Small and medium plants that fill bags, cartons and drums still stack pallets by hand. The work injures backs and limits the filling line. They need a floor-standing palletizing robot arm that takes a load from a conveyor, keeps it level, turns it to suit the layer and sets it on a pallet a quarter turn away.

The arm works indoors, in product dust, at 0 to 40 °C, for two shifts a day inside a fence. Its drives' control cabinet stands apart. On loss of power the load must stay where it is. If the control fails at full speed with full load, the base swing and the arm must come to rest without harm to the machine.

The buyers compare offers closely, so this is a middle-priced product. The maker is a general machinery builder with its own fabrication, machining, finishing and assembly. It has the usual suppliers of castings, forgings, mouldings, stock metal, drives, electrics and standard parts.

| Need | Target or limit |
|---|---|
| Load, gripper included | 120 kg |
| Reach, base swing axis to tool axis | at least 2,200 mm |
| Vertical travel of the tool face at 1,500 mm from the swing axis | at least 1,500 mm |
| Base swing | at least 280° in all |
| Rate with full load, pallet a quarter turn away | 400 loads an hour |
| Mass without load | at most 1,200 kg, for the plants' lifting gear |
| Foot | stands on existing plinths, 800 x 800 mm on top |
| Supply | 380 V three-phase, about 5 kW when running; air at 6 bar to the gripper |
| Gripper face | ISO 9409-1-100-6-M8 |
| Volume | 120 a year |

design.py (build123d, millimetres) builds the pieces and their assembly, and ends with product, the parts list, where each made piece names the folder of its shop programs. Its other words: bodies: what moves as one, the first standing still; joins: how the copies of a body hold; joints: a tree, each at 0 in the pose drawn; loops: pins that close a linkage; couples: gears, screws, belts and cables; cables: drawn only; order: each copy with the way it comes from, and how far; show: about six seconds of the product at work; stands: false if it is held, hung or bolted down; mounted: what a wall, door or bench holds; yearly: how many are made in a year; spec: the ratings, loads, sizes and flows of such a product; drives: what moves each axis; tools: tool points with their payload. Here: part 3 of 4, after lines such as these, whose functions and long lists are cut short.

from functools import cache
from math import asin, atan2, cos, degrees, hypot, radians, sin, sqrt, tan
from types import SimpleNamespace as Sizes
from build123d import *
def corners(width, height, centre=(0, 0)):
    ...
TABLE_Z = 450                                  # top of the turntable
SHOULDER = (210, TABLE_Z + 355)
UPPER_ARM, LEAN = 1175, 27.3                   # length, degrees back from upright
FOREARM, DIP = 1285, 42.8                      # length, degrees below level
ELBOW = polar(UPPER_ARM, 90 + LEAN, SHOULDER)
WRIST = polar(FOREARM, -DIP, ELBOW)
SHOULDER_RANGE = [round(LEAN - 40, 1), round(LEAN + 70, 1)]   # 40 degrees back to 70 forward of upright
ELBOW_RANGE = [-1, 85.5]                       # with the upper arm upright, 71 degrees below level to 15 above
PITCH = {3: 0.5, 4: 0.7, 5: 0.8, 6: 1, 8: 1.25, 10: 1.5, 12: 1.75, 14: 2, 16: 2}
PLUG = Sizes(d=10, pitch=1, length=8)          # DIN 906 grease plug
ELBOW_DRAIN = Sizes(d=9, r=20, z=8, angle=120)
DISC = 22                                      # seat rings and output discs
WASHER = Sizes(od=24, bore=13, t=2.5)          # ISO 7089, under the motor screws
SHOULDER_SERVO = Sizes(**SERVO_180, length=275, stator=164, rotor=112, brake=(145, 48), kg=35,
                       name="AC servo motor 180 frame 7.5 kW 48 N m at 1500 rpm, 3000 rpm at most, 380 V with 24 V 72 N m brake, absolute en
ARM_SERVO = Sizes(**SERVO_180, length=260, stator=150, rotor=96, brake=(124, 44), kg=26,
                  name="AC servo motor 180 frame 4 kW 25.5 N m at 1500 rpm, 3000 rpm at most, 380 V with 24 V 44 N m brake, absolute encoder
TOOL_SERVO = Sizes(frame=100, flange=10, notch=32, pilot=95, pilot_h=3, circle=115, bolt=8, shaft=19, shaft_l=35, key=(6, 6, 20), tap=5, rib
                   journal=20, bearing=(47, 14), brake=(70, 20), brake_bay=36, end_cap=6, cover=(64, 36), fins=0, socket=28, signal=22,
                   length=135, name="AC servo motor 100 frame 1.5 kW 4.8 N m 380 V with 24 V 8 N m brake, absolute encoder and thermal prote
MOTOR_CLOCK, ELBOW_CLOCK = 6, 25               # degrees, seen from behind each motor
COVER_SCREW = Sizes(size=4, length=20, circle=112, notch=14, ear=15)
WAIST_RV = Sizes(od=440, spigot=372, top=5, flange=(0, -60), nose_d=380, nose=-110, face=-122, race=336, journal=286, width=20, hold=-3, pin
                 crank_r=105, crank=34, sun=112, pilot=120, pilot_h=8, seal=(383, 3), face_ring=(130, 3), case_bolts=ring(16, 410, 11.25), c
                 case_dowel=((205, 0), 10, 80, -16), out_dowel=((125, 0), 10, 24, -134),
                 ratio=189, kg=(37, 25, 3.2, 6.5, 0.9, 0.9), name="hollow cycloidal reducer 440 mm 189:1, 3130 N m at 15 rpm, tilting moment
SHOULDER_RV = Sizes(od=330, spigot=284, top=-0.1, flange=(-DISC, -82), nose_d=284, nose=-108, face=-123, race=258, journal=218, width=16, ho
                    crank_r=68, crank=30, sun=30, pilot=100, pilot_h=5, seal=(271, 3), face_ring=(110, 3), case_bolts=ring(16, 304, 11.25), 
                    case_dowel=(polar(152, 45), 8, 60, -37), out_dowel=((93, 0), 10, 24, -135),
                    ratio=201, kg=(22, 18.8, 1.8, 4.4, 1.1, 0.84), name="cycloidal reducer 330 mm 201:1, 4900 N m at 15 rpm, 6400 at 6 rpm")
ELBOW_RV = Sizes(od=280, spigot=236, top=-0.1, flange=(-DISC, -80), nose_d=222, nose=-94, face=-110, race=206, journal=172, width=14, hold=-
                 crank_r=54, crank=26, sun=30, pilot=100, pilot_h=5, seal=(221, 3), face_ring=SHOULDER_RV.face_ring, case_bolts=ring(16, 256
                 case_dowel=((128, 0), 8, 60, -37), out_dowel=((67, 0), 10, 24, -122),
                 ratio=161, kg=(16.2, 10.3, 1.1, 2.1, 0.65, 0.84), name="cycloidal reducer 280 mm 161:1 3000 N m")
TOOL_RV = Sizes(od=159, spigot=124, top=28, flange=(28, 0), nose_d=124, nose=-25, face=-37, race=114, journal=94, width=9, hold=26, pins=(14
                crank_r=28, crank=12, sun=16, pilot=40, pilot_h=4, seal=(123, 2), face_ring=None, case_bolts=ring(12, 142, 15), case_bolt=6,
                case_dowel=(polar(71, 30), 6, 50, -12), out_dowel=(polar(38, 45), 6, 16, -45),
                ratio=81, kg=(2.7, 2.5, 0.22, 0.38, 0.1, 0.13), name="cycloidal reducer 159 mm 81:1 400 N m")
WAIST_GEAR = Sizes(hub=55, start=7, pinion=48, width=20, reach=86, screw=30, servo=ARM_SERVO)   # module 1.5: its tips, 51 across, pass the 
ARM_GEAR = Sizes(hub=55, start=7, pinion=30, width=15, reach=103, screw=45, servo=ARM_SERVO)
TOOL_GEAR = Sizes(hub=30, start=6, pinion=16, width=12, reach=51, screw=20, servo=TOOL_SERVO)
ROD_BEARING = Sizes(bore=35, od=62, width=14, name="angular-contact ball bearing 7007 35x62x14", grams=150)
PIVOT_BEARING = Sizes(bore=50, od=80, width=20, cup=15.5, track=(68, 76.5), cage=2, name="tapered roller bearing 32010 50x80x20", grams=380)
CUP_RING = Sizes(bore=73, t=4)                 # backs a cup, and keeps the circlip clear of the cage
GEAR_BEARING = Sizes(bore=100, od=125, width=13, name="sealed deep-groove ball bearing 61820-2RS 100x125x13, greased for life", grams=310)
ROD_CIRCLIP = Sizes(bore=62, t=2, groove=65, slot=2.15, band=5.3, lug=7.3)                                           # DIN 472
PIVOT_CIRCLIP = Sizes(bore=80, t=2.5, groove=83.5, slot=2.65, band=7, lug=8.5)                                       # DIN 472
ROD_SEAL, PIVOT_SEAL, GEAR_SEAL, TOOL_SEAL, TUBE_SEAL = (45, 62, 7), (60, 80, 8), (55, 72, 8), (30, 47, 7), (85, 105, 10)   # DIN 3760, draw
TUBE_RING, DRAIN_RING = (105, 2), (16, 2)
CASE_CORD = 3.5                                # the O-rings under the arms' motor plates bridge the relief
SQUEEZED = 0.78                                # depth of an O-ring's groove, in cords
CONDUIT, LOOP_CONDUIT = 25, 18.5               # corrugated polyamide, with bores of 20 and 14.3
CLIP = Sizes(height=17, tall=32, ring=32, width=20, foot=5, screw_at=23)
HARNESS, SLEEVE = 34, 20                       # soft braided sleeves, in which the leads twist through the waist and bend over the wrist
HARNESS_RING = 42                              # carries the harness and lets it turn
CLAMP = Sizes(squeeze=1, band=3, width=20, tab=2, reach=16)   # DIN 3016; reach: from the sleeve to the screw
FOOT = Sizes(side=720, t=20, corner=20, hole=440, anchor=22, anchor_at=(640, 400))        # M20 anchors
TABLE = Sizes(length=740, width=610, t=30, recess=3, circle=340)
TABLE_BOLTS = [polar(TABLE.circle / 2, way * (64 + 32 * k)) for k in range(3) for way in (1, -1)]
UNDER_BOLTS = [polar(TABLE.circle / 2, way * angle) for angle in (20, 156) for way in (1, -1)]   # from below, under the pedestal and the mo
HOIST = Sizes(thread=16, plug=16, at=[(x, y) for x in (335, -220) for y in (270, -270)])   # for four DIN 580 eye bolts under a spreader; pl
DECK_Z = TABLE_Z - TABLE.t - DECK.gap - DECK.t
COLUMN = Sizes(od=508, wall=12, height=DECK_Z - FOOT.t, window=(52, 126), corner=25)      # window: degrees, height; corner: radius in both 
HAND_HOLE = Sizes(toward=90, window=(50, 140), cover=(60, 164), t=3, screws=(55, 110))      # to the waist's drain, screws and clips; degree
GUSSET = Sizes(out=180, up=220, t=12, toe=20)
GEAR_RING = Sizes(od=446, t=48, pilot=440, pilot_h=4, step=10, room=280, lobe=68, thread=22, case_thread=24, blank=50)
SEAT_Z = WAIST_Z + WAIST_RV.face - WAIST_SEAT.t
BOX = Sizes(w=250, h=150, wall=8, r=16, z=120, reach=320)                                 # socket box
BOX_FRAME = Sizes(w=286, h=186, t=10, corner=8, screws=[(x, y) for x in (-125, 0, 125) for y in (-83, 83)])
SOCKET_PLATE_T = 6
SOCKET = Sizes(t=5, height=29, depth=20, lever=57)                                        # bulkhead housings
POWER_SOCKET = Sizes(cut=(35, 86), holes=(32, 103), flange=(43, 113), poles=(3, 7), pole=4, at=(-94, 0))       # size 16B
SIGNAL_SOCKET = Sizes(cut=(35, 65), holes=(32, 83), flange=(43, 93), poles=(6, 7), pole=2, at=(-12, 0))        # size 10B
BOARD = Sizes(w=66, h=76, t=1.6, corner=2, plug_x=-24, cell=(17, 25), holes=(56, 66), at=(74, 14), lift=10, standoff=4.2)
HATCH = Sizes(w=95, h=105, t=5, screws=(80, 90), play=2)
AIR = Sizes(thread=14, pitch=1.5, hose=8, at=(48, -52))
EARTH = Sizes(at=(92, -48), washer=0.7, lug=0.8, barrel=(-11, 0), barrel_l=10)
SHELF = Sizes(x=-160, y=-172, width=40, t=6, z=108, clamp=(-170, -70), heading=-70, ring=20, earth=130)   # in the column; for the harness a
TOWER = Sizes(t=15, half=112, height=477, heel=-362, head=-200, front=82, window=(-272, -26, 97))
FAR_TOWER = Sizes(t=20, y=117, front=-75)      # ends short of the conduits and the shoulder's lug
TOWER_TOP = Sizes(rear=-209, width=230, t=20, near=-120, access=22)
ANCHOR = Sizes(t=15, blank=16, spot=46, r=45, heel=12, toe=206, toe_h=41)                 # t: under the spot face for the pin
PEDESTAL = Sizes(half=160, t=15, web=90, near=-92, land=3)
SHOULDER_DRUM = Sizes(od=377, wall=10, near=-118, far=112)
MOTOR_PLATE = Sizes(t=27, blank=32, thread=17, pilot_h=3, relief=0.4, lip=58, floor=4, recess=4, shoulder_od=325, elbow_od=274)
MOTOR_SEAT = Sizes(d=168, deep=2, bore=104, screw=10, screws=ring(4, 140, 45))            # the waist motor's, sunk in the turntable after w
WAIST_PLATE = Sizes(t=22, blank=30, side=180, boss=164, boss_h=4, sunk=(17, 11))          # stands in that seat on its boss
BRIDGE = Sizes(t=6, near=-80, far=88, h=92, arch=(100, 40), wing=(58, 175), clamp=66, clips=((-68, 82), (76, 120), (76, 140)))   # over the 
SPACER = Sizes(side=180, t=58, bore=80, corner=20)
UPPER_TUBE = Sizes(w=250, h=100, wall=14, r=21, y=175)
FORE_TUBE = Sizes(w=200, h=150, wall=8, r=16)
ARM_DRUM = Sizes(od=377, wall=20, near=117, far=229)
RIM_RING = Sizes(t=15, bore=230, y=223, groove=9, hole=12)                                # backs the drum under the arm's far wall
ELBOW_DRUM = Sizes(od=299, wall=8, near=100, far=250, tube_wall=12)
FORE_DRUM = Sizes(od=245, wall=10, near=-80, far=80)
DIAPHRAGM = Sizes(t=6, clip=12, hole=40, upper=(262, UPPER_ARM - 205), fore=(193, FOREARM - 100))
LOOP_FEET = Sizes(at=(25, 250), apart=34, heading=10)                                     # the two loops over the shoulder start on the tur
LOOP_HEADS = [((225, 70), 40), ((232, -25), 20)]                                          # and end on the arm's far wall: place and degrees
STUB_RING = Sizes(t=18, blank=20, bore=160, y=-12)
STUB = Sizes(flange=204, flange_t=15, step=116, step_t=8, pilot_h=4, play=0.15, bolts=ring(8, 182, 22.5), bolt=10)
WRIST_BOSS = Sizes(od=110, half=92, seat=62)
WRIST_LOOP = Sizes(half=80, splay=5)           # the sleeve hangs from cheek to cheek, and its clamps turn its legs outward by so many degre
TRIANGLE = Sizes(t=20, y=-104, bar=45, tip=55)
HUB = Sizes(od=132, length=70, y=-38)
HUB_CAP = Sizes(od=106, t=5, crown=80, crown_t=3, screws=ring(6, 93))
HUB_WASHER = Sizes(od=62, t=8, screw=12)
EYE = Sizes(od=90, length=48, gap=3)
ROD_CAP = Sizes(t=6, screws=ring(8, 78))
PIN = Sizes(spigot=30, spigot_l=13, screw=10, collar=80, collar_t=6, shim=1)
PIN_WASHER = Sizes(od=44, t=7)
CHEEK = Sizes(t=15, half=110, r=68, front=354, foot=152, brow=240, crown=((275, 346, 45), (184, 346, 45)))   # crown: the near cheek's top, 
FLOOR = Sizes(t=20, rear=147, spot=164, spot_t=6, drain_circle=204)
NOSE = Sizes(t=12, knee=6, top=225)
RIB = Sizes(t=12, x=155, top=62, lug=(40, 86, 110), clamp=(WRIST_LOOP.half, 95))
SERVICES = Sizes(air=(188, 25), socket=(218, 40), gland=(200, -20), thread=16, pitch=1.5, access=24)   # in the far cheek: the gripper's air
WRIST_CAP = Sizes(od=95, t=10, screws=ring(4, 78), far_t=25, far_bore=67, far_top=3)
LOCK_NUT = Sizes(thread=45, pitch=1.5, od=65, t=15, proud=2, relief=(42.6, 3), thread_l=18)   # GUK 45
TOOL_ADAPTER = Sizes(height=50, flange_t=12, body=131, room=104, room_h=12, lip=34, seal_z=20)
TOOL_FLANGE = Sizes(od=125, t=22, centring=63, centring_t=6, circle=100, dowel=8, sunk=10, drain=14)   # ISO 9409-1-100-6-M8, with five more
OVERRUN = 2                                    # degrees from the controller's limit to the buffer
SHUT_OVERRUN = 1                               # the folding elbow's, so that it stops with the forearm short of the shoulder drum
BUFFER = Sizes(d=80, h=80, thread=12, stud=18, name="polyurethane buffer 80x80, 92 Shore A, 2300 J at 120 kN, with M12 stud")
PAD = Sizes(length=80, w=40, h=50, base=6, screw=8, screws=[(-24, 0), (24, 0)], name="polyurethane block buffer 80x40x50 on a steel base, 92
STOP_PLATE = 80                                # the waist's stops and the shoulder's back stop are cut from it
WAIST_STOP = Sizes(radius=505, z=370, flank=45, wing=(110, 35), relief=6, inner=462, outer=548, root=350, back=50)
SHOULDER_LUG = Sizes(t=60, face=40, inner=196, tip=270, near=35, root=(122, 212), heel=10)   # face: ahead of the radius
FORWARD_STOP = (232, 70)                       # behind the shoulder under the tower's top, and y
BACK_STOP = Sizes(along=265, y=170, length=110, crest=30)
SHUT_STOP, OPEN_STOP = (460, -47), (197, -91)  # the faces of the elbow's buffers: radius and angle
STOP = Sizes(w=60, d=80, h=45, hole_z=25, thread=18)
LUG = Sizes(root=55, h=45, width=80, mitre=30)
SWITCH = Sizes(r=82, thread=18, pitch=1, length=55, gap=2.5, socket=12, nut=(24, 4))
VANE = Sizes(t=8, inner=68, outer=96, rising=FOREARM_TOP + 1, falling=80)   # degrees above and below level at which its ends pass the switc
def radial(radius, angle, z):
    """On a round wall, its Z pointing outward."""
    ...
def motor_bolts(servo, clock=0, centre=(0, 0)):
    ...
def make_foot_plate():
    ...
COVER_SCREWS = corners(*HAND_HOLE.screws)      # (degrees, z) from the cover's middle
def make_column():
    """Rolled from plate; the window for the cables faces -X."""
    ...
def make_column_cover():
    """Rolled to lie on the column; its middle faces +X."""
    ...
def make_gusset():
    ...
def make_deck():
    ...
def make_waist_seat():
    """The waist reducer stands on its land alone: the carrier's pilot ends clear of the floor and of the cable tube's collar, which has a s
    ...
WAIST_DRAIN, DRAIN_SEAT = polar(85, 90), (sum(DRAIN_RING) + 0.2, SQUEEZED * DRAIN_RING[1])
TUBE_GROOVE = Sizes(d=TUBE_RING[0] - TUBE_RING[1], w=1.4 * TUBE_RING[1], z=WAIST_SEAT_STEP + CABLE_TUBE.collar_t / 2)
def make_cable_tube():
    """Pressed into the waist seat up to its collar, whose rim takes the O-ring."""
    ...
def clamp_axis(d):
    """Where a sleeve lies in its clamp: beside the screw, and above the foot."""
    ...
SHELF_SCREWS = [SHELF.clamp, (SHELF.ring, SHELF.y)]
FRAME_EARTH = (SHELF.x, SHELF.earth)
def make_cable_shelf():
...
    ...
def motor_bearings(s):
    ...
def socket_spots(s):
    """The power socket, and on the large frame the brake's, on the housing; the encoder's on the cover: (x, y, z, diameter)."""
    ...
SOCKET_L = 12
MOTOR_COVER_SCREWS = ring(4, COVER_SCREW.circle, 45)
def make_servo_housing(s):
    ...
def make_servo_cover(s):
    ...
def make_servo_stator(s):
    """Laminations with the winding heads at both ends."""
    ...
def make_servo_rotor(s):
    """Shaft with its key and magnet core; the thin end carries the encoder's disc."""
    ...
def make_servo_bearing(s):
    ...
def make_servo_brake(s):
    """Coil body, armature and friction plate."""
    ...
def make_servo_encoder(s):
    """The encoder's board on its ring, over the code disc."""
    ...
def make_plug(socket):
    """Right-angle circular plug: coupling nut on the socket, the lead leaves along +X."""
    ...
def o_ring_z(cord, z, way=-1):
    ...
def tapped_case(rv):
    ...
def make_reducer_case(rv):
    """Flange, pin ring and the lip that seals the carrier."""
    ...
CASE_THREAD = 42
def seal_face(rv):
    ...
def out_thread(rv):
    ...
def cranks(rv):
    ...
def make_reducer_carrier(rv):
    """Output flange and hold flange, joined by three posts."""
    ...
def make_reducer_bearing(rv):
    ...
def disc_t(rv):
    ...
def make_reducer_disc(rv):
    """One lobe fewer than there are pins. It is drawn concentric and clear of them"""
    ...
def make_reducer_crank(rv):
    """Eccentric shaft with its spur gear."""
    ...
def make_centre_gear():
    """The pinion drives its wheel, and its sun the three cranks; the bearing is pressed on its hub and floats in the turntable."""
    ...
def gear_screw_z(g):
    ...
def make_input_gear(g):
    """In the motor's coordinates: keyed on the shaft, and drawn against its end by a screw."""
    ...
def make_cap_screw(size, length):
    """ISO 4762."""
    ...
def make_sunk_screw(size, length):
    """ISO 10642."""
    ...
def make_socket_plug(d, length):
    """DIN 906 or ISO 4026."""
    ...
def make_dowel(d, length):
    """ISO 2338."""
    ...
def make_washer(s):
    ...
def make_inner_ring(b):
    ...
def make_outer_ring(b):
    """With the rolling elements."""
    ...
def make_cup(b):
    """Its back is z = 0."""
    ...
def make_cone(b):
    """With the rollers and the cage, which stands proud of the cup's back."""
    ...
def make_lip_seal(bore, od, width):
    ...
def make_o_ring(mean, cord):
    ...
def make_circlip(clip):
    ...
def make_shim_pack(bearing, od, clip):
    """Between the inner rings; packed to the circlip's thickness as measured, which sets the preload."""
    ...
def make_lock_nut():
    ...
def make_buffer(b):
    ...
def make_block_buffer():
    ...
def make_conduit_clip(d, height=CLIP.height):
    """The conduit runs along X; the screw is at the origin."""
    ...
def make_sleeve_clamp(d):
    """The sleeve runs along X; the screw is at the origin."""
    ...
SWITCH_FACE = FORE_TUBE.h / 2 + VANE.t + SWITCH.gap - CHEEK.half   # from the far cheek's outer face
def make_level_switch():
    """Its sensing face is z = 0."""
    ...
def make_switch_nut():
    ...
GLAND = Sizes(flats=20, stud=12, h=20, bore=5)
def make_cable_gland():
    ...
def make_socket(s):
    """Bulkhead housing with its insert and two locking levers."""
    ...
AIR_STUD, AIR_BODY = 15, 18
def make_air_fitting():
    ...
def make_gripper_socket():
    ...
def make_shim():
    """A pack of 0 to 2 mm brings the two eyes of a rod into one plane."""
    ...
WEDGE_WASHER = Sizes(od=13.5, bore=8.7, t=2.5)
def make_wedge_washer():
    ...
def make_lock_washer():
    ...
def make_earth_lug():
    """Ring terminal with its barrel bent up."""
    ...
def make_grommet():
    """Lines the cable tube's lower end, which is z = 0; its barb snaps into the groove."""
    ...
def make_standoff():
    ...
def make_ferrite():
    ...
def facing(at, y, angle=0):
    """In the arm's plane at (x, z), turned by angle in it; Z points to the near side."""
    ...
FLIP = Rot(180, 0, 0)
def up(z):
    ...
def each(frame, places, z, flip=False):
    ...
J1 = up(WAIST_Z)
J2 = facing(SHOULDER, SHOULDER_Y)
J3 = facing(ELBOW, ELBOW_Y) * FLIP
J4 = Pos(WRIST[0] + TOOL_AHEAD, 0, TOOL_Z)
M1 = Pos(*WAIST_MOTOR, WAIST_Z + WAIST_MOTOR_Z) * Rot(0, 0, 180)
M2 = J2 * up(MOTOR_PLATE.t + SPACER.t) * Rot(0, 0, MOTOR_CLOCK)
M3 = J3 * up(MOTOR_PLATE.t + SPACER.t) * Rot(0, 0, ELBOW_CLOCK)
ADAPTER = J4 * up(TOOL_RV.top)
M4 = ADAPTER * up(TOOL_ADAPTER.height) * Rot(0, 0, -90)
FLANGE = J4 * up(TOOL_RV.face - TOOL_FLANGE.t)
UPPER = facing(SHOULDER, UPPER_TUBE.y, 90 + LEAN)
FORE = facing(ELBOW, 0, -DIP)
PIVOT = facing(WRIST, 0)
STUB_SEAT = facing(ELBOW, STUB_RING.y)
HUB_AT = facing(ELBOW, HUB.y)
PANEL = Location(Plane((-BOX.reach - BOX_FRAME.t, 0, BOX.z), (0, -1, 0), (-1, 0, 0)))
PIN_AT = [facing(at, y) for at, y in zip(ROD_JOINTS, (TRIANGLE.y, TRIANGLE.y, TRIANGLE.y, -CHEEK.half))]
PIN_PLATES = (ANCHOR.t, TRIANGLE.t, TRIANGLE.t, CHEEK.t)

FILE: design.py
EYE_AT = [pin * up(EYE.gap + collar) for pin, collar in zip(PIN_AT, (0, 0, PIN.collar_t, 0))]
RIB_AT = Location(Plane.YZ.offset(WRIST[0] + RIB.x)) * Pos(0, WRIST[1])
NOSE_AT = FORE * Pos(FOREARM, 0)
BRIDGE_AT = Location(Plane.YZ.offset(-clamp_axis(HARNESS)[1])) * Pos(0, TABLE_Z)

BACK_CLIP_AT = [UPPER * at for at in on_back(UPPER_TUBE, UPPER_SCREWS)]
FAR_CLIP_AT = each(UPPER, FAR_SCREWS, -UPPER_TUBE.h / 2, flip=True)
FORE_CLIP_AT = [FORE * at for at in on_back(FORE_TUBE, FORE_SCREWS)]
FOOT_CLIP_AT = [Pos(*at, TABLE_Z) * Rot(0, 0, LOOP_FEET.heading + turn) for at, turn in zip(TABLE_CLIP_SCREWS, (0, 180))]
HEAD_CLIP_AT = [UPPER * Pos(*at, -UPPER_TUBE.h / 2) * Rot(0, 0, angle) * FLIP for at, (_, angle) in zip(HEAD_SCREWS, LOOP_HEADS)]
BRIDGE_CLIP_AT = [BRIDGE_AT * Pos(*BRIDGE_SCREWS[2]), BRIDGE_AT * Pos(*BRIDGE_SCREWS[3], -BRIDGE.t) * FLIP]
SMALL_CLIP_AT = BRIDGE_AT * Pos(*BRIDGE_SCREWS[1], -BRIDGE.t) * Rot(0, 180, 0)
CLIP_AT = [*BACK_CLIP_AT, *FAR_CLIP_AT, *FORE_CLIP_AT, *FOOT_CLIP_AT, *BRIDGE_CLIP_AT]
HARNESS_CLAMP_AT = [Pos(*SHELF_SCREWS[0], SHELF.z) * Rot(0, 0, SHELF.heading + 180) * FLIP, BRIDGE_AT * Pos(*BRIDGE_SCREWS[0]) * Rot(0, 0, 90)]
HARNESS_RING_AT = Pos(*SHELF_SCREWS[1], SHELF.z) * FLIP
SLEEVE_CLAMP_AT = [NOSE_AT * GUARD_SCREW * Rot(0, 0, 90 - WRIST_LOOP.splay), RIB_AT * Pos(*RIB_SCREW) * Rot(0, 0, 90 + WRIST_LOOP.splay) * FLIP]

HORN_AT = up(WAIST_STOP.z - STOP_PLATE / 2)
WAIST_LUG_AT = up(TABLE_Z) * Rot(0, 0, HORN_ANGLE + 180) * Rot(90, 0, 0)
SHOULDER_LUG_AT = facing(SHOULDER, 0, 180 + SHOULDER_RANGE[1] + OVERRUN) * Rot(-90, 0, 0) * up(-SHOULDER_LUG.face)
BACK_STOP_AT = facing(SHOULDER, FAR_TOWER.y, 90 + LEAN - SHOULDER_RANGE[0] + OVERRUN) * Pos(BACK_STOP.along, UPPER_TUBE.w / 2 + BUFFER.h) * Rot(0, 0, 90) * Rot(-90, 0, 0)
BUFFER_AT = [*[Pos(*at) * radial(0, angle, WAIST_STOP.z) for at, angle in HORN_SEATS],     # waist, both ways
             Pos(SHOULDER[0] - FORWARD_STOP[0], FORWARD_STOP[1], TOP_Z) * FLIP,            # shoulder, forward
             BACK_STOP_AT * Pos(0, BACK_SEAT) * Rot(0, -90, 0)]                            # shoulder, back
ELBOW_STOPS = (*SHUT_STOP, 90), (*OPEN_STOP, -90)
STOP_AT = [facing(ELBOW, UPPER_TUBE.y - UPPER_TUBE.h / 2, angle) * Pos(radius, 0) * Rot(0, 0, turn) * Pos(-STOP.w / 2 - PAD.h, 0) for radius, angle, turn in ELBOW_STOPS]
PAD_AT = [at * Pos(STOP.w / 2, 0, STOP.hole_z) * Rot(0, 90, 0) * Rot(0, 0, 90) for at in STOP_AT]
SHUT_ANGLE, EAR_ANGLE = SHUT_STOP[1] - ELBOW_RANGE[0] + SHUT_OVERRUN, OPEN_STOP[1] - ELBOW_RANGE[1] - OVERRUN
SHUT_AT, EAR_AT = [facing(ELBOW, FORE_TUBE.h / 2, angle) for angle in (SHUT_ANGLE, EAR_ANGLE)]
LUG_AT = [frame * Pos(radius, 0, -LUG.h / 2) * Rot(0, 0, turn) * Rot(90, 0, 0) for frame, (radius, _, turn) in zip((SHUT_AT, EAR_AT), ELBOW_STOPS)]


def plug_at(motor, servo, number, clock):
    x, y, z, _ = socket_spots(servo)[number]
    return motor * Pos(x, y, z) * Rot(0, -90, 0) * Rot(0, 0, clock)


POWER_PLUGS = [plug_at(M1, ARM_SERVO, 0, 180), plug_at(M2, SHOULDER_SERVO, 0, -80), plug_at(M3, ARM_SERVO, 0, 115)]
BRAKE_PLUGS = [plug_at(M1, ARM_SERVO, 1, 110), plug_at(M2, SHOULDER_SERVO, 1, -80), plug_at(M3, ARM_SERVO, 1, 115)]
SIGNAL_PLUGS = [plug_at(M1, ARM_SERVO, 2, 110), plug_at(M2, SHOULDER_SERVO, 2, -62), plug_at(M3, ARM_SERVO, 2, 115), plug_at(M4, TOOL_SERVO, 1, -120)]
TOOL_PLUG = plug_at(M4, TOOL_SERVO, 0, -45)
FAR_SIDE = PIVOT * up(-CHEEK.half)
AIR_AT = [PANEL * Pos(*AIR.at, SOCKET_PLATE_T), FAR_SIDE * Pos(*SERVICES.air) * FLIP]
GRIPPER_SOCKET_AT, GLAND_AT, SWITCH_AT = each(FAR_SIDE, [SERVICES.socket, SERVICES.gland, (SWITCH.r, 0)], 0, flip=True)
SWITCH_PLUG = SWITCH_AT * up(SWITCH_FACE + SWITCH.length) * Rot(0, 0, 10)
EARTH_AT = [PANEL * Pos(*EARTH.at) * FLIP, Pos(*FRAME_EARTH, SHELF.z) * FLIP]
COVER_AT = up(BOX.z) * Rot(0, 0, HAND_HOLE.toward)
COVER_SCREW_AT = [COVER_AT * radial(COLUMN.od / 2 + HAND_HOLE.t, *at) for at in COVER_SCREWS]
HATCH_AT = PANEL * Pos(*BOARD.at, SOCKET_PLATE_T)
BOARD_AT = HATCH_AT * up(HATCH.t - BOARD.lift) * FLIP

PLUG_AT = [up(SEAT_Z) * Pos(*WAIST_DRAIN) * FLIP, up(TABLE_Z) * Pos(*TABLE_FILL),
           J2 * Pos(*fill_plug(MOTOR_CLOCK), MOTOR_PLATE.t), J2 * up(SHOULDER_RV.face - DISC) * FLIP,
           J3 * Pos(*fill_plug(ELBOW_CLOCK), MOTOR_PLATE.t), facing(ELBOW, DRAIN_Y) * radial(FORE_DRUM.od / 2, ELBOW_DRAIN.angle, 0),
           ADAPTER * radial(TOOL_ADAPTER.body / 2 - 0.5, ADAPTER_PLUG.angle, ADAPTER_PLUG.z), J4 * up(TOOL_RV.face - TOOL_RV.pilot_h) * FLIP]
FERRITE_AT = Location(Plane((112, -358, 718), z_dir=(0.62, 0.66, -0.42)))

if __name__ == "__main__":
    def several(part, places):
        return [place * part for place in places]

    def main_bearings(frame, rv):
        return several(make_reducer_bearing(rv), [frame * up(rv.pins[0]), frame * up(rv.pins[1] - rv.width)])

    def discs(frame, rv):
        return several(make_reducer_disc(rv), [frame * up(rv.pins[1] + 0.5 + k * (disc_t(rv) + 1)) for k in (0, 1)])

    def rotor_bearings(motors, servo):
        return several(make_servo_bearing(servo), [motor * up(z) for motor in motors for z in motor_bearings(servo)])

    def screws(size, length, places):
        return several(make_cap_screw(size, length), places)

    def dowel(frame, sizes):
        place, d, length, low = sizes
        return frame * Pos(*place, low) * make_dowel(d, length)

    def halves(part, frame):
        return [frame * part, frame * FLIP * part]

    def case_ring(frame, rv):
        mean, cord = rv.seal
        return frame * up(seal_face(rv) - SQUEEZED * cord + CASE_CORD / 2) * make_o_ring(mean, CASE_CORD)

    def cover_screws(motors, servo):
        return screws(COVER_SCREW.size, COVER_SCREW.length, [place for motor in motors for place in each(motor, MOTOR_COVER_SCREWS, servo.length + COVER_SCREW.ear)])

    MOTOR_WASHER_AT = [place for motor in (M1, M2, M3) for place in each(motor, motor_bolts(ARM_SERVO), ARM_SERVO.flange)]
    ROD_RACES = [eye * up(z) for eye in EYE_AT for z in EYE_STACK[::2]]
    PIVOT_RACES = [HUB_AT * up(HUB_STACK[0] + PIVOT_BEARING.width) * FLIP, HUB_AT * up(HUB_STACK[2])] + [side * up(WRIST_BOSS.seat) for side in (PIVOT, PIVOT * FLIP)]
    WASHER_AT = [pin * up(-t) * FLIP for pin, t in zip(PIN_AT, PIN_PLATES)] + [eye * up(EYE_STACK[3]) for eye in EYE_AT]
    WAIST_PLATE_AT = M1 * up(-WAIST_PLATE.t)

    assembly = Compound(children=[
        Pos() * make_foot_plate(),  # Foot plate-1
        up(FOOT.t) * make_column(),  # Column-1
        COVER_AT * make_column_cover(),  # Column cover-1
        *screws(6, 12, COVER_SCREW_AT),  # Column cover screw
        *several(make_gusset(), [Rot(0, 0, 45 + 90 * k) * Pos(COLUMN.od / 2, GUSSET.t / 2, FOOT.t) * Rot(90, 0, 0) for k in range(4)]),  # Gusset
        up(DECK_Z) * make_deck(),  # Deck-1
        up(SHELF.z) * make_cable_shelf(),  # Cable shelf-1
        up(SEAT_Z) * make_waist_seat(),  # Waist seat-1
        up(SEAT_Z) * make_cable_tube(),  # Cable tube-1
        up(SEAT_Z) * make_grommet(),  # Grommet-1
        up(BOX.z) * Rot(0, 0, 180) * make_socket_box(),  # Socket box-1
        PANEL * up(-BOX_FRAME.t) * make_socket_frame(),  # Socket frame-1
        PANEL * make_socket_plate(),  # Socket plate-1
        *screws(6, 16, each(PANEL, BOX_FRAME.screws, SOCKET_PLATE_T)),  # Socket plate screw
        PANEL * Pos(*POWER_SOCKET.at, SOCKET_PLATE_T) * make_socket(POWER_SOCKET),  # Socket-1
        PANEL * Pos(*SIGNAL_SOCKET.at, SOCKET_PLATE_T) * make_socket(SIGNAL_SOCKET),  # Signal socket-1
        *screws(4, 10, each(PANEL, SOCKET_SCREWS, SOCKET_PLATE_T + SOCKET.t)),  # Socket screw
        *several(make_lock_washer(), EARTH_AT),  # Earth lock washer
        *several(make_earth_lug(), [at * up(EARTH.washer) for at in EARTH_AT]),  # Earth lug
        *screws(6, 8, [at * up(EARTH.washer + EARTH.lug) for at in EARTH_AT]),  # Earth screw
        HATCH_AT * make_battery_hatch(),  # Battery hatch-1
        *screws(4, 10, each(HATCH_AT, corners(*HATCH.screws), HATCH.t)),  # Hatch screw
        *several(make_standoff(), each(HATCH_AT, corners(*BOARD.holes), HATCH.t, flip=True)),  # Standoff
        BOARD_AT * make_battery_board(),  # Battery board-1
        *screws(3, 8, each(BOARD_AT, corners(*BOARD.holes), BOARD.t)),  # Board screw
        *several(make_air_fitting(), AIR_AT),  # Air fitting

        J1 * make_reducer_case(WAIST_RV),  # Waist reducer case-1
        J1 * make_reducer_carrier(WAIST_RV),  # Waist reducer carrier-1
        *main_bearings(J1, WAIST_RV),  # Waist main bearing
        *discs(J1, WAIST_RV),  # Waist cycloid disc
        *several(make_reducer_crank(WAIST_RV), each(J1, cranks(WAIST_RV), 0)),  # Waist crank
        J1 * make_centre_gear(),  # Waist centre gear-1
        M1 * make_input_gear(WAIST_GEAR),  # Waist input gear-1
        J1 * up(o_ring_z(WAIST_RV.seal[1], seal_face(WAIST_RV))) * make_o_ring(*WAIST_RV.seal),  # Waist O-ring-1
        J1 * up(o_ring_z(WAIST_RV.face_ring[1], WAIST_RV.face, 1)) * make_o_ring(*WAIST_RV.face_ring),  # Waist carrier O-ring-1
        up(SEAT_Z + TUBE_GROOVE.z) * make_o_ring(*TUBE_RING),  # Cable tube O-ring-1
        J1 * Pos(*WAIST_DRAIN, o_ring_z(DRAIN_RING[1], WAIST_RV.face)) * make_o_ring(*DRAIN_RING),  # Drain O-ring-1
        *screws(14, 50, each(up(SEAT_Z), WAIST_RV.out_bolts, 0, flip=True)),  # Waist carrier screw
        up(TABLE_Z - TABLE.t) * make_turntable(),  # Turntable-1
        J1 * make_gear_ring(),  # Gear ring-1
        J1 * up(GEAR_RING.t) * make_inner_ring(GEAR_BEARING),  # Gear bearing inner ring-1
        J1 * up(GEAR_RING.t) * make_outer_ring(GEAR_BEARING),  # Gear bearing outer ring-1
        *screws(14, 45, each(up(TABLE_Z), TABLE_BOLTS, 0) + each(J1, UNDER_BOLTS, GEAR_RING.step + SUNK[1], flip=True)),  # Turntable screw
        *screws(14, 80, each(J1, WAIST_RV.case_bolts, WAIST_RV.flange[1], flip=True)),  # Waist case screw
        dowel(J1, WAIST_RV.case_dowel),  # Waist dowel-1
        BRIDGE_AT * up(-BRIDGE.t) * make_harness_bridge(),  # Harness bridge-1
        *several(make_socket_plug(HOIST.thread, HOIST.plug), each(up(TABLE_Z), HOIST.at, 0)),  # Eye bolt plug
        up(TABLE_Z - TABLE.t + TUBE_SEAL_SEAT[1]) * FLIP * make_lip_seal(*TUBE_SEAL),  # Cable tube seal-1
        WAIST_PLATE_AT * make_waist_motor_plate(),  # Waist motor plate-1
        *screws(MOTOR_SEAT.screw, 30, each(WAIST_PLATE_AT, MOTOR_SEAT.screws, WAIST_PLATE.t - WAIST_PLATE.sunk[1])),  # Waist plate screw
        WAIST_PLATE_AT * up(MOTOR_PLATE.floor + GEAR_SEAL[2]) * FLIP * make_lip_seal(*GEAR_SEAL),  # Waist gear seal-1
        *several(make_washer(WASHER), MOTOR_WASHER_AT),  # Motor washer
        *screws(12, 35, [at * up(WASHER.t) for at in MOTOR_WASHER_AT[:4]]),  # Waist motor screw
        *screws(8, WAIST_GEAR.screw, [M1 * up(gear_screw_z(WAIST_GEAR)) * FLIP]),  # Waist gear screw

        facing((0, TABLE_Z), TOWER.t - TOWER.half) * make_near_tower_plate(),  # Near tower plate-1
        facing((0, TABLE_Z), FAR_TOWER.y) * make_far_tower_plate(),  # Far tower plate-1
        facing((TOWER_TOP.rear, TOP_Z + TOWER_TOP.t / 2), TOP_Y) * make_tower_top(),  # Tower top-1
        PIN_AT[0] * up(-ANCHOR.t) * make_rod_anchor(),  # Rod anchor-1
        *several(make_pedestal_saddle(), [facing((SHOULDER[0], TABLE_Z), PEDESTAL.near + PEDESTAL.t + k * (PEDESTAL.web + PEDESTAL.t)) for k in (0, 1)]),  # Pedestal saddle
        *several(make_pedestal_web(), [facing((SHOULDER[0] + way * (PEDESTAL.half - PEDESTAL.t / 2), TABLE_Z), PEDESTAL.near + PEDESTAL.t + PEDESTAL.web / 2, 90) * Rot(90 + 90 * way, 0, 0) for way in (1, -1)]),  # Pedestal web
        facing(SHOULDER, SHOULDER_DRUM.far) * make_shoulder_drum(),  # Shoulder drum-1
        J2 * up(-DISC) * make_shoulder_seat_ring(),  # Shoulder seat ring-1

        J2 * make_reducer_case(SHOULDER_RV),  # Shoulder reducer case-1
        J2 * make_reducer_carrier(SHOULDER_RV),  # Shoulder reducer carrier-1
        *main_bearings(J2, SHOULDER_RV),  # Shoulder main bearing
        *discs(J2, SHOULDER_RV),  # Shoulder cycloid disc
        *several(make_reducer_crank(SHOULDER_RV), each(J2, cranks(SHOULDER_RV), 0)),  # Shoulder crank
        M2 * make_input_gear(ARM_GEAR),  # Shoulder input gear-1
        case_ring(J2, SHOULDER_RV),  # Shoulder O-ring-1
        J2 * make_shoulder_motor_plate(),  # Shoulder motor plate-1
        *screws(10, 65, each(J2, SHOULDER_RV.case_bolts, MOTOR_PLATE.t) + each(J3, ELBOW_RV.case_bolts, MOTOR_PLATE.t)),  # Case screw
        *[dowel(J2, SHOULDER_RV.case_dowel), dowel(J3, ELBOW_RV.case_dowel)],  # Case dowel
        *[dowel(J1, WAIST_RV.out_dowel), dowel(J2, SHOULDER_RV.out_dowel), dowel(J3, ELBOW_RV.out_dowel)],  # Carrier dowel
        *several(make_motor_spacer(), [M2 * up(-SPACER.t), M3 * up(-SPACER.t)]),  # Motor spacer
        *screws(12, 90, [at * up(WASHER.t) for at in MOTOR_WASHER_AT[4:]]),  # Motor screw
        *screws(8, ARM_GEAR.screw, [motor * up(gear_screw_z(ARM_GEAR)) * FLIP for motor in (M2, M3)]),  # Gear screw
        *several(make_lip_seal(*GEAR_SEAL), [plate * up(MOTOR_PLATE.floor + GEAR_SEAL[2]) * FLIP for plate in (J2, J3)]),  # Gear seal
        *[frame * up(o_ring_z(rv.face_ring[1], rv.face, 1)) * make_o_ring(*rv.face_ring) for frame, rv in ((J2, SHOULDER_RV), (J3, ELBOW_RV))],  # Carrier O-ring
        *screws(14, 45, each(J2, SHOULDER_RV.out_bolts, SHOULDER_RV.face - DISC, flip=True) + each(J3, ELBOW_RV.out_bolts, ELBOW_RV.face - DISC, flip=True)),  # Carrier screw

        M2 * make_servo_housing(SHOULDER_SERVO),  # Shoulder motor housing-1
        M2 * make_servo_stator(SHOULDER_SERVO),  # Shoulder motor stator-1
        M2 * make_servo_rotor(SHOULDER_SERVO),  # Shoulder motor rotor-1
        *rotor_bearings([M2], SHOULDER_SERVO),  # Shoulder motor bearing
        M2 * make_servo_brake(SHOULDER_SERVO),  # Shoulder motor brake-1
        M2 * make_servo_encoder(SHOULDER_SERVO),  # Shoulder motor encoder-1
        M2 * make_servo_cover(SHOULDER_SERVO),  # Shoulder motor cover-1
        *cover_screws([M2], SHOULDER_SERVO),  # Shoulder motor cover screw
        *several(make_servo_housing(ARM_SERVO), [M1, M3]),  # Motor housing
        *several(make_servo_stator(ARM_SERVO), [M1, M3]),  # Motor stator
        *several(make_servo_rotor(ARM_SERVO), [M1, M3]),  # Motor rotor
        *rotor_bearings([M1, M3], ARM_SERVO),  # Motor bearing
        *several(make_servo_brake(ARM_SERVO), [M1, M3]),  # Motor brake
        *several(make_servo_encoder(ARM_SERVO), [M1, M3]),  # Motor encoder
        *several(make_servo_cover(ARM_SERVO), [M1, M3]),  # Motor cover
        *cover_screws([M1, M3], ARM_SERVO),  # Motor cover screw
        *several(make_plug(ARM_SERVO.socket), POWER_PLUGS),  # Power plug
        *several(make_plug(ARM_SERVO.brake_socket), BRAKE_PLUGS),  # Brake plug
        *several(make_plug(ARM_SERVO.signal), SIGNAL_PLUGS),  # Small plug
        TOOL_PLUG * make_plug(TOOL_SERVO.socket),  # Tool power plug-1
        FERRITE_AT * make_ferrite(),  # Ferrite-1

        UPPER * make_upper_arm_tube(),  # Upper arm tube-1
        *several(make_upper_arm_diaphragm(), [UPPER * Location(Plane.YZ.offset(s)) for s in DIAPHRAGM.upper]),  # Upper arm diaphragm
        *halves(make_shoulder_backing(), UPPER),  # Shoulder backing
        *halves(make_elbow_backing(), UPPER * Pos(UPPER_ARM, 0) * Rot(0, 0, 180)),  # Elbow backing
        facing(SHOULDER, ARM_DRUM.far) * make_upper_arm_drum(),  # Upper arm drum-1
        J2 * up(SHOULDER_RV.face - DISC) * make_upper_arm_disc(),  # Upper arm disc-1
        facing(SHOULDER, RIM_RING.y - RIM_RING.t) * FLIP * make_rim_ring(),  # Rim ring-1
        facing(ELBOW, ELBOW_DRUM.far) * make_elbow_drum(),  # Elbow drum-1
        J3 * up(-DISC) * make_elbow_seat_ring(),  # Elbow seat ring-1

        J3 * make_reducer_case(ELBOW_RV),  # Elbow reducer case-1
        J3 * make_reducer_carrier(ELBOW_RV),  # Elbow reducer carrier-1
        *main_bearings(J3, ELBOW_RV),  # Elbow main bearing
        *discs(J3, ELBOW_RV),  # Elbow cycloid disc
        *several(make_reducer_crank(ELBOW_RV), each(J3, cranks(ELBOW_RV), 0)),  # Elbow crank
        M3 * make_input_gear(ARM_GEAR),  # Elbow input gear-1
        case_ring(J3, ELBOW_RV),  # Elbow O-ring-1
        J3 * make_elbow_motor_plate(),  # Elbow motor plate-1

        FORE * make_forearm_tube(),  # Forearm tube-1
        *several(make_forearm_diaphragm(), [FORE * Location(Plane.YZ.offset(s)) for s in DIAPHRAGM.fore]),  # Forearm diaphragm
        *halves(make_forearm_backing(), FORE),  # Forearm backing
        NOSE_AT * make_lead_guard(),  # Lead guard-1
        NOSE_AT * up(-FORE_TUBE.h / 2 - VANE.t) * make_switch_vane(),  # Switch vane-1
        facing(ELBOW, FORE_DRUM.far) * make_forearm_drum(),  # Forearm drum-1
        J3 * up(ELBOW_RV.face - DISC) * make_forearm_disc(),  # Forearm disc-1
        STUB_SEAT * up(-STUB_RING.t) * make_stub_ring(),  # Stub ring-1
        PIVOT * make_wrist_boss(),  # Wrist boss-1
        STUB_SEAT * make_stub_shaft(),  # Stub shaft-1
        *screws(STUB.bolt, 30, each(STUB_SEAT, STUB.bolts, STUB.flange_t)),  # Stub screw

        facing(ELBOW, TRIANGLE.y + TRIANGLE.t) * make_triangle(),  # Triangle-1
        HUB_AT * make_triangle_hub(),  # Triangle hub-1
        *several(make_cone(PIVOT_BEARING), PIVOT_RACES),  # Pivot bearing cone
        *several(make_cup(PIVOT_BEARING), PIVOT_RACES),  # Pivot bearing cup
        *several(make_cup_ring(), [race * up(-CUP_RING.t) for race in PIVOT_RACES]),  # Cup ring
        *several(make_lip_seal(*PIVOT_SEAL), [HUB_AT] + [side * up(WRIST_BOSS.half) * FLIP for side in (PIVOT, PIVOT * FLIP)]),  # Pivot seal
        *several(make_circlip(PIVOT_CIRCLIP), [HUB_AT * up(HUB_STACK[1])] + [side * up(BOSS_CLIP - PIVOT_CIRCLIP.t) for side in (PIVOT, PIVOT * FLIP)]),  # Pivot circlip
        HUB_AT * up(HUB_STACK[1] - CUP_RING.t) * make_hub_spacer(),  # Hub spacer-1
        HUB_AT * up(HUB_STACK[3]) * make_hub_washer(),  # Hub washer-1
        HUB_AT * up(HUB_STACK[3] + HUB_WASHER.t) * make_sunk_screw(HUB_WASHER.screw, 30),  # Hub screw-1
        HUB_AT * up(HUB.length) * make_hub_cap(),  # Hub cap-1
        *several(make_sunk_screw(5, 12), each(HUB_AT, HUB_CAP.screws, HUB.length + HUB_CAP.t)),  # Hub cap screw

        EYE_AT[0] * up(EYE.length / 2) * Rot(0, 0, 90 + LEAN) * make_rear_rod(),  # Rear rod-1
        EYE_AT[2] * up(EYE.length / 2) * Rot(0, 0, -DIP) * make_front_rod(),  # Front rod-1
        *several(make_rod_eye(), EYE_AT),  # Rod eye
        *several(make_rod_pin(), PIN_AT[:2] + PIN_AT[3:]),  # Rod pin
        *several(make_shim(), PIN_AT[:2] + PIN_AT[3:]),  # Shim
        PIN_AT[2] * make_collar_pin(),  # Collar pin-1
        *several(make_inner_ring(ROD_BEARING), ROD_RACES),  # Rod bearing inner ring
        *several(make_outer_ring(ROD_BEARING), ROD_RACES),  # Rod bearing outer ring
        *several(make_lip_seal(*ROD_SEAL), EYE_AT),  # Rod seal
        *several(make_circlip(ROD_CIRCLIP), [eye * up(EYE_STACK[1]) for eye in EYE_AT]),  # Rod circlip
        *several(make_shim_pack(ROD_BEARING, 45, ROD_CIRCLIP), [eye * up(EYE_STACK[1]) for eye in EYE_AT]),  # Eye spacer
        *several(make_pin_washer(), WASHER_AT),  # Pin washer
        *several(make_sunk_screw(PIN.screw, 30), [washer * up(PIN_WASHER.t) for washer in WASHER_AT]),  # Pin screw
        *several(make_rod_cap(), [eye * up(EYE.length) for eye in EYE_AT]),  # Rod cap
        *screws(5, 16, [place for eye in EYE_AT for place in each(eye, ROD_CAP.screws, EYE.length + ROD_CAP.t)]),  # Rod cap screw

        PIVOT * up(CHEEK_IN) * make_near_cheek(),  # Near cheek-1
        PIVOT * FLIP * up(CHEEK_IN) * make_far_cheek(),  # Far cheek-1
        J4 * up(FLOOR.spot_t - FLOOR.t) * make_wrist_floor(),  # Wrist floor-1
        Location(Plane.YZ.offset(WRIST[0] + CHEEK.front - NOSE.t)) * Pos(0, WRIST[1]) * make_wrist_nose(),  # Wrist nose-1
        RIB_AT * make_wrist_rib(),  # Wrist rib-1
        GRIPPER_SOCKET_AT * make_gripper_socket(),  # Gripper socket-1
        PIVOT * make_wrist_shaft(),  # Wrist shaft-1
        PIVOT * make_wrist_sleeve(),  # Wrist sleeve-1
        PIVOT * FLIP * up(PIVOT_END) * make_wrist_collar(),  # Wrist collar-1
        PIVOT * FLIP * up(NUT_Z) * make_lock_nut(),  # Lock nut-1
        PIVOT * FLIP * up(CHEEK.half) * make_nut_cap(),  # Nut cap-1
        *screws(6, 16, each(PIVOT, WRIST_CAP.screws, CHEEK.half + WRIST_CAP.t - WRIST_SUNK[1])),  # Wrist shaft screw
        *screws(6, 35, each(PIVOT * FLIP, WRIST_CAP.screws, CHEEK.half + WRIST_CAP.far_t)),  # Nut cap screw

        J4 * make_reducer_case(TOOL_RV),  # Tool reducer case-1
        J4 * make_reducer_carrier(TOOL_RV),  # Tool reducer carrier-1
        *main_bearings(J4, TOOL_RV),  # Tool main bearing
        *discs(J4, TOOL_RV),  # Tool cycloid disc
        *several(make_reducer_crank(TOOL_RV), each(J4, cranks(TOOL_RV), 0)),  # Tool crank
        M4 * make_input_gear(TOOL_GEAR),  # Tool input gear-1
        J4 * up(o_ring_z(TOOL_RV.seal[1], seal_face(TOOL_RV))) * make_o_ring(*TOOL_RV.seal),  # Tool O-ring-1
        ADAPTER * make_tool_adapter(),  # Tool adapter-1
        ADAPTER * up(TOOL_ADAPTER.seal_z + TOOL_ADAPTER.room_h + TOOL_SEAL[2]) * FLIP * make_lip_seal(*TOOL_SEAL),  # Tool seal-1
        *screws(6, 50, each(ADAPTER, TOOL_RV.case_bolts, TOOL_ADAPTER.flange_t)),  # Tool case screw
        dowel(J4, TOOL_RV.case_dowel),  # Tool case dowel-1
        dowel(J4, TOOL_RV.out_dowel),  # Flange dowel-1
        M4 * make_servo_housing(TOOL_SERVO),  # Tool motor housing-1
        M4 * make_servo_stator(TOOL_SERVO),  # Tool motor stator-1
        M4 * make_servo_rotor(TOOL_SERVO),  # Tool motor rotor-1
        *rotor_bearings([M4], TOOL_SERVO),  # Tool motor bearing
        M4 * make_servo_brake(TOOL_SERVO),  # Tool motor brake-1
        M4 * make_servo_encoder(TOOL_SERVO),  # Tool motor encoder-1
        M4 * make_servo_cover(TOOL_SERVO),  # Tool motor cover-1
        *screws(8, 25, each(M4, motor_bolts(TOOL_SERVO), TOOL_SERVO.flange) + each(FLANGE, TOOL_RV.out_bolts, TOOL_FLANGE.sunk, flip=True)),  # Tool screw
        *screws(5, TOOL_GEAR.screw, [M4 * up(gear_screw_z(TOOL_GEAR)) * FLIP]),  # Tool gear screw
        FLANGE * make_tool_flange(),  # Tool flange-1
        *several(make_wedge_washer(), each(FLANGE, GRIPPER_SCREWS, 0, flip=True)),  # Gripper washer

        *screws(8, 20, each(FLANGE, GRIPPER_SCREWS, -WEDGE_WASHER.t, flip=True)),  # Gripper screw

        HORN_AT * make_waist_horn(),  # Waist horn-1
        WAIST_LUG_AT * make_waist_lug(),  # Waist lug-1
        SHOULDER_LUG_AT * make_shoulder_lug(),  # Shoulder lug-1
        BACK_STOP_AT * make_back_stop(),  # Back stop-1
        *several(make_buffer(BUFFER), BUFFER_AT),  # Buffer
        *several(make_stop_block(), STOP_AT),  # Stop block
        *several(make_block_buffer(), PAD_AT),  # Block buffer
        *screws(PAD.screw, 20, [place for pad in PAD_AT for place in each(pad, PAD.screws, PAD.base)]),  # Buffer screw
        *several(make_stop_lug(), LUG_AT),  # Stop lug
        EAR_AT * make_stop_ear(),  # Stop ear-1
        SWITCH_AT * up(SWITCH_FACE) * make_level_switch(),  # Level switch-1
        SWITCH_AT * make_switch_nut(),  # Switch nut-1
        SWITCH_PLUG * make_plug(SWITCH.socket),  # Switch plug-1
        GLAND_AT * make_cable_gland(),  # Cable gland-1
        *several(make_socket_plug(PLUG.d, PLUG.length), PLUG_AT),  # Grease plug
        *several(make_conduit_clip(CONDUIT), CLIP_AT),  # Conduit clip
        SMALL_CLIP_AT * make_conduit_clip(LOOP_CONDUIT),  # Small conduit clip-1
        *several(make_conduit_clip(CONDUIT, CLIP.tall), HEAD_CLIP_AT),  # Tall conduit clip
        *screws(6, 12, [clip * up(CLIP.foot) for clip in [*CLIP_AT, SMALL_CLIP_AT, *HEAD_CLIP_AT]]),  # Clip screw
        *several(make_sleeve_clamp(HARNESS), HARNESS_CLAMP_AT),  # Harness clamp
        HARNESS_RING_AT * make_sleeve_clamp(HARNESS_RING),  # Harness ring-1
        *several(make_sleeve_clamp(SLEEVE), SLEEVE_CLAMP_AT),  # Sleeve clamp
        *screws(6, 8, [clamp * up(CLAMP.tab) for clamp in [HARNESS_RING_AT, *HARNESS_CLAMP_AT, *SLEEVE_CLAMP_AT]]),  # Clamp screw
    ])


# ================================================================ the product
def of(name, *numbers):
    return [f"{name}-{n}" for n in numbers or (1,)]


def run(name, last, first=1):
    return of(name, *range(first, last + 1))


def one(*names):
    return [f"{name}-1" for name in names]


def spot(frame, x=0, y=0, z=0):
    return [round(v, 2) for v in (frame * Pos(x, y, z)).position]


def way(frame, x=0, y=0, z=1):
    return [round(v, 5) for v in ((frame * Pos(x, y, z)).position - frame.position).normalized()]


YELLOW, BLACK = "#f7a600 paint", "black paint"
S235, S355, C45, CRMO = "mild steel S235", "structural steel S355", "steel C45", "alloy steel 42CrMo4"
UP, DOWN, NEAR, FAR, AHEAD, BACK = [0, 0, 1], [0, 0, -1], [0, -1, 0], [0, 1, 0], [1, 0, 0], [-1, 0, 0]


def made(material, finish, *names):
    return {name: {"folder": name.lower().replace(" ", "_"), "material": material, "finish": finish} for name in names}


def bought(name, finish, grams, material="steel", **more):
    return {"bought": name, "finish": finish, "material": material, "grams": round(grams, 1), **more}


def thread(d, start, end, male=False, pitch=None):
    return {"male": male, "d": d, "pitch": pitch or PITCH[d], "from": list(start), "to": list(end)}


def socket_thread(x, y, z, d):
    return thread(d, (x - 1, y, z), (x - SOCKET_L, y, z), True, 1.41)


def servo_pieces(prefix, s):
    grams, spots = 1000 * s.kg, socket_spots(s)
    tapped = [thread(COVER_SCREW.size, (x, y, s.length), (x, y, s.length - 6)) for x, y in MOTOR_COVER_SCREWS if s.fins]
    return {f"{prefix} housing": bought(s.name, BLACK, 0.29 * grams, "aluminium", threads=[socket_thread(*p) for p in spots[:-1]] + tapped),
            f"{prefix} stator": bought(s.name, "copper", 0.33 * grams),
            f"{prefix} rotor": bought(s.name, "steel", 0.235 * grams, threads=[thread(s.tap, (0, 0, -s.shaft_l), (0, 0, 3 * s.tap - s.shaft_l))]),
            f"{prefix} bearing": bought(s.name, "steel", 0.015 * grams),
            f"{prefix} brake": bought(s.name, "blackened steel", 0.095 * grams),
            f"{prefix} encoder": bought(s.name, "green plastic", 0.003 * grams, "FR4"),
            f"{prefix} cover": bought(s.name, BLACK, 0.017 * grams, "aluminium", threads=[socket_thread(*spots[-1])]),
            **({f"{prefix} cover screw": bought(s.name, "zinc steel", 3, threads=[thread(COVER_SCREW.size, (0, 0, 0), (0, 0, -COVER_SCREW.length), True)])} if s.fins else {})}


def reducer_pieces(prefix, rv, finish):
    grams, top = [1000 * kg for kg in rv.kg], rv.flange[0]
    case = [thread(rv.case_bolt, (x, y, top), (x, y, top - CASE_THREAD)) for x, y in rv.case_bolts if tapped_case(rv)]
    carrier = [thread(rv.out_bolt, (x, y, rv.face), (x, y, rv.face + out_thread(rv))) for x, y in rv.out_bolts]
    if rv is TOOL_RV:
        carrier.append(thread(PLUG.d, (0, 0, rv.face - rv.pilot_h), (0, 0, rv.face + PLUG.length), pitch=PLUG.pitch))
    return {f"{prefix} reducer case": bought(rv.name, finish, grams[0], threads=case),
            f"{prefix} reducer carrier": bought(rv.name, "blackened steel", grams[1], threads=carrier),
            f"{prefix} main bearing": bought(rv.name, "steel", grams[2]),
            f"{prefix} cycloid disc": bought(rv.name, "steel", grams[3]),
            f"{prefix} crank": bought(rv.name, "steel", grams[4]),
            f"{prefix} input gear": bought(rv.name, "steel", grams[5])}


def o_ring(mean, cord):
    return {"bought": f"ORING {mean - cord}x{cord}", "material": "rubber NBR"}


def lip_seal(bore, od, width):
    return bought(f"radial shaft seal DIN 3760 {bore}x{od}x{width} NBR", "black rubber", od * width / 20, "rubber NBR")


def circular_plug(socket, name, pitch=1.41):
    return bought(name, BLACK, 4 * socket, "aluminium", threads=[thread(socket, (0, 0, 1), (0, 0, SOCKET_L), pitch=pitch)])


def lined_clamp(d):
    return bought(f"rubber-lined cable clamp DIN 3016 {d - CLAMP.squeeze} x {CLAMP.width}", "black rubber", d + 10)


pieces = {
    **made(S235, YELLOW, "Foot plate", "Column", "Gusset", "Deck", "Socket box", "Socket frame", "Socket plate", "Upper arm diaphragm", "Forearm diaphragm", "Rod cap", "Hub cap", "Nut cap",
           "Cable shelf", "Battery hatch", "Column cover", "Harness bridge", "Lead guard", "Switch vane"),
    **made(S355, YELLOW, "Waist seat", "Turntable", "Gear ring", "Waist motor plate", "Near tower plate", "Far tower plate", "Tower top", "Rod anchor", "Pedestal saddle", "Pedestal web", "Shoulder drum",
           "Shoulder seat ring", "Shoulder motor plate", "Upper arm tube", "Upper arm drum", "Upper arm disc", "Elbow drum", "Elbow seat ring", "Elbow motor plate", "Forearm tube", "Forearm drum",
           "Forearm disc", "Stub ring", "Wrist boss", "Triangle", "Triangle hub", "Rear rod", "Front rod", "Rod eye", "Near cheek", "Far cheek", "Wrist floor", "Wrist nose", "Wrist rib",
           "Stop block", "Stop lug", "Waist lug", "Stop ear", "Waist horn", "Shoulder lug", "Back stop", "Rim ring", "Shoulder backing", "Elbow backing", "Forearm backing"),
    **made(CRMO, YELLOW, "Stub shaft", "Wrist shaft", "Rod pin", "Collar pin"),
    **made(C45, "blackened steel", "Wrist sleeve", "Wrist collar", "Hub spacer", "Cup ring"),
    **made(CRMO, "blackened steel", "Hub washer", "Pin washer"),
    **made(S355, "blackened steel", "Cable tube"),
    **made(C45, "steel", "Tool flange"),
    **made("aluminium 6061-T6", BLACK, "Motor spacer", "Tool adapter"),
    **made("FR4", "green", "Battery board"),
    **servo_pieces("Shoulder motor", SHOULDER_SERVO), **servo_pieces("Motor", ARM_SERVO), **servo_pieces("Tool motor", TOOL_SERVO),
    **reducer_pieces("Waist", WAIST_RV, "blackened steel"), **reducer_pieces("Shoulder", SHOULDER_RV, "blackened steel"),
    **reducer_pieces("Elbow", ELBOW_RV, YELLOW), **reducer_pieces("Tool", TOOL_RV, "blackened steel"),
    "Waist centre gear": bought(WAIST_RV.name, "steel", 5400),
    "Gear bearing inner ring": bought(GEAR_BEARING.name, "steel", 0.4 * GEAR_BEARING.grams), "Gear bearing outer ring": bought(GEAR_BEARING.name, "steel", 0.6 * GEAR_BEARING.grams),
    "Pivot bearing cone": bought(PIVOT_BEARING.name, "steel", 0.7 * PIVOT_BEARING.grams), "Pivot bearing cup": bought(PIVOT_BEARING.name, "steel", 0.3 * PIVOT_BEARING.grams),
    "Rod bearing inner ring": bought(ROD_BEARING.name, "steel", 0.4 * ROD_BEARING.grams), "Rod bearing outer ring": bought(ROD_BEARING.name, "steel", 0.6 * ROD_BEARING.grams),
    "Waist O-ring": o_ring(*WAIST_RV.seal), "Shoulder O-ring": o_ring(SHOULDER_RV.seal[0], CASE_CORD), "Elbow O-ring": o_ring(ELBOW_RV.seal[0], CASE_CORD), "Tool O-ring": o_ring(*TOOL_RV.seal),
    "Waist carrier O-ring": o_ring(*WAIST_RV.face_ring), "Carrier O-ring": o_ring(*SHOULDER_RV.face_ring), "Cable tube O-ring": o_ring(*TUBE_RING), "Drain O-ring": o_ring(*DRAIN_RING),
    "Cable tube seal": lip_seal(*TUBE_SEAL), "Gear seal": lip_seal(*GEAR_SEAL), "Tool seal": lip_seal(*TOOL_SEAL), "Pivot seal": lip_seal(*PIVOT_SEAL), "Rod seal": lip_seal(*ROD_SEAL),
    "Waist gear seal": bought("radial shaft seal {}x{}x{} with a rubber-covered case and a PTFE lip, for dry running to 12 m/s".format(*GEAR_SEAL), "black rubber", 35, "rubber NBR"),
    "Power plug": circular_plug(ARM_SERVO.socket, "keyed right-angle circular plug MS3108 22-22, 4 poles, 500 V 46 A"),
    "Tool power plug": circular_plug(TOOL_SERVO.socket, "keyed right-angle circular plug MS3108 18-12, 6 poles, 500 V 13 A"),
    "Small plug": circular_plug(ARM_SERVO.signal, "keyed right-angle circular plug MS3108 14S-6 for an encoder, 6 poles, 200 V 13 A"),
    "Brake plug": circular_plug(ARM_SERVO.brake_socket, "keyed right-angle circular plug MS3108 10SL-4, 2 poles, 500 V 13 A"),
    "Switch plug": circular_plug(SWITCH.socket, "keyed right-angle plug M12, A-coded, 4 poles, 60 V 4 A", SWITCH.pitch),
    "Level switch": bought("fail-safe inductive switch M18x1, flush, 24 V, two outputs, on at 1 to 5 mm and off over 7, PL d, with M12 socket", "nickel", 70, "brass",
                           threads=[thread(SWITCH.thread, (0, 0, 0), (0, 0, SWITCH.length), True, SWITCH.pitch),
                                    thread(SWITCH.socket, (0, 0, SWITCH.length + 1), (0, 0, SWITCH.length + SOCKET_L), True, SWITCH.pitch)]),
    "Switch nut": bought("thin hexagon nut M18x1", "nickel", 8, "brass", threads=[thread(SWITCH.thread, (0, 0, 0), (0, 0, SWITCH.nut[1]), pitch=SWITCH.pitch)]),
    "Cable gland": bought("cable gland M16x1.5 for cable of 4 to 8 mm", "nickel", 25, "brass", threads=[thread(SERVICES.thread, (0, 0, 0), (0, 0, -GLAND.stud), True, SERVICES.pitch)]),
    "Socket": bought("heavy-duty socket size 16B, bulkhead housing with modular insert, 12 poles 690 V 40 A, 9 poles 10 A and earth", "grey paint", 260, "aluminium"),
    "Signal socket": bought("heavy-duty socket size 10B, bulkhead housing with insert of 42 poles, 250 V 10 A", "grey paint", 200, "aluminium"),
    "Gripper socket": bought("panel socket M12, A-coded, 8 poles, 30 V 2 A, M16x1.5", "nickel", 25, "brass", threads=[thread(SERVICES.thread, (0, 0, 0), (0, 0, -CHEEK.t), True, SERVICES.pitch)]),
    "Air fitting": bought("push-in bulkhead union for 8 mm hose, M14x1.5, 10 bar", "nickel", 30, "brass", threads=[thread(AIR.thread, (0, 0, 0), (0, 0, -AIR_STUD), True, AIR.pitch)]),
    "Earth lock washer": bought("serrated lock washer DIN 6798 A 6.4", "zinc steel", 0.4), "Earth lug": bought("ring terminal lug M6 for 6 mm2, 90 degrees", "tin", 2, "copper"),
    "Rod circlip": bought("internal circlip DIN 472 62x2", "blackened steel", 11, "spring steel"), "Pivot circlip": bought("internal circlip DIN 472 80x2.5", "blackened steel", 22, "spring steel"),
    "Eye spacer": bought("pack of shim rings DIN 988 35x45", "steel", 9.7),
    "Shim": bought("shim ring DIN 988 30x42x1", "steel", 5.3), "Gripper washer": bought("wedge lock washer pair DIN 25201-4 for M8", "zinc steel", 1.5),
    "Grommet": bought("snap-in cable grommet for a tube of 75 mm bore", "black plastic", 20, "PA6"),
    "Ferrite": bought("snap-on ferrite for 6 mm cable", "black plastic", 45, "ferrite"),
    "Conduit clip": bought("conduit clip with lid, for 25 mm corrugated conduit", "black plastic", 11, "PA6"),
    "Tall conduit clip": bought("stand-off conduit clip with lid, for 25 mm corrugated conduit", "black plastic", 17, "PA6"),
    "Small conduit clip": bought("conduit clip with lid, for 18.5 mm corrugated conduit", "black plastic", 12, "PA6"),
    "Harness clamp": lined_clamp(HARNESS), "Sleeve clamp": lined_clamp(SLEEVE),
    "Harness ring": bought(f"smooth cable loop {HARNESS_RING - CLAMP.squeeze} x {CLAMP.width}", "black plastic", 14, "PA6"),
    "Buffer": bought(BUFFER.name, "black rubber", 600, "TPU", threads=[thread(BUFFER.thread, (0, 0, 0), (0, 0, -BUFFER.stud), True)]),
    "Block buffer": bought(PAD.name, "black rubber", 330, "TPU"),
    "Grease plug": bought("socket pipe plug DIN 906 M10x1", "blackened steel", 3.5, threads=[thread(PLUG.d, (0, 0, 0), (0, 0, -PLUG.length), True, PLUG.pitch)]),
    "Lock nut": bought("slotted lock nut GUK M45x1.5 with nylon insert", "steel", 170, threads=[thread(LOCK_NUT.thread, (0, 0, 0), (0, 0, LOCK_NUT.t), pitch=LOCK_NUT.pitch)]),
    "Standoff": {"bought": f"STANDOFF M3x{BOARD.lift}"},
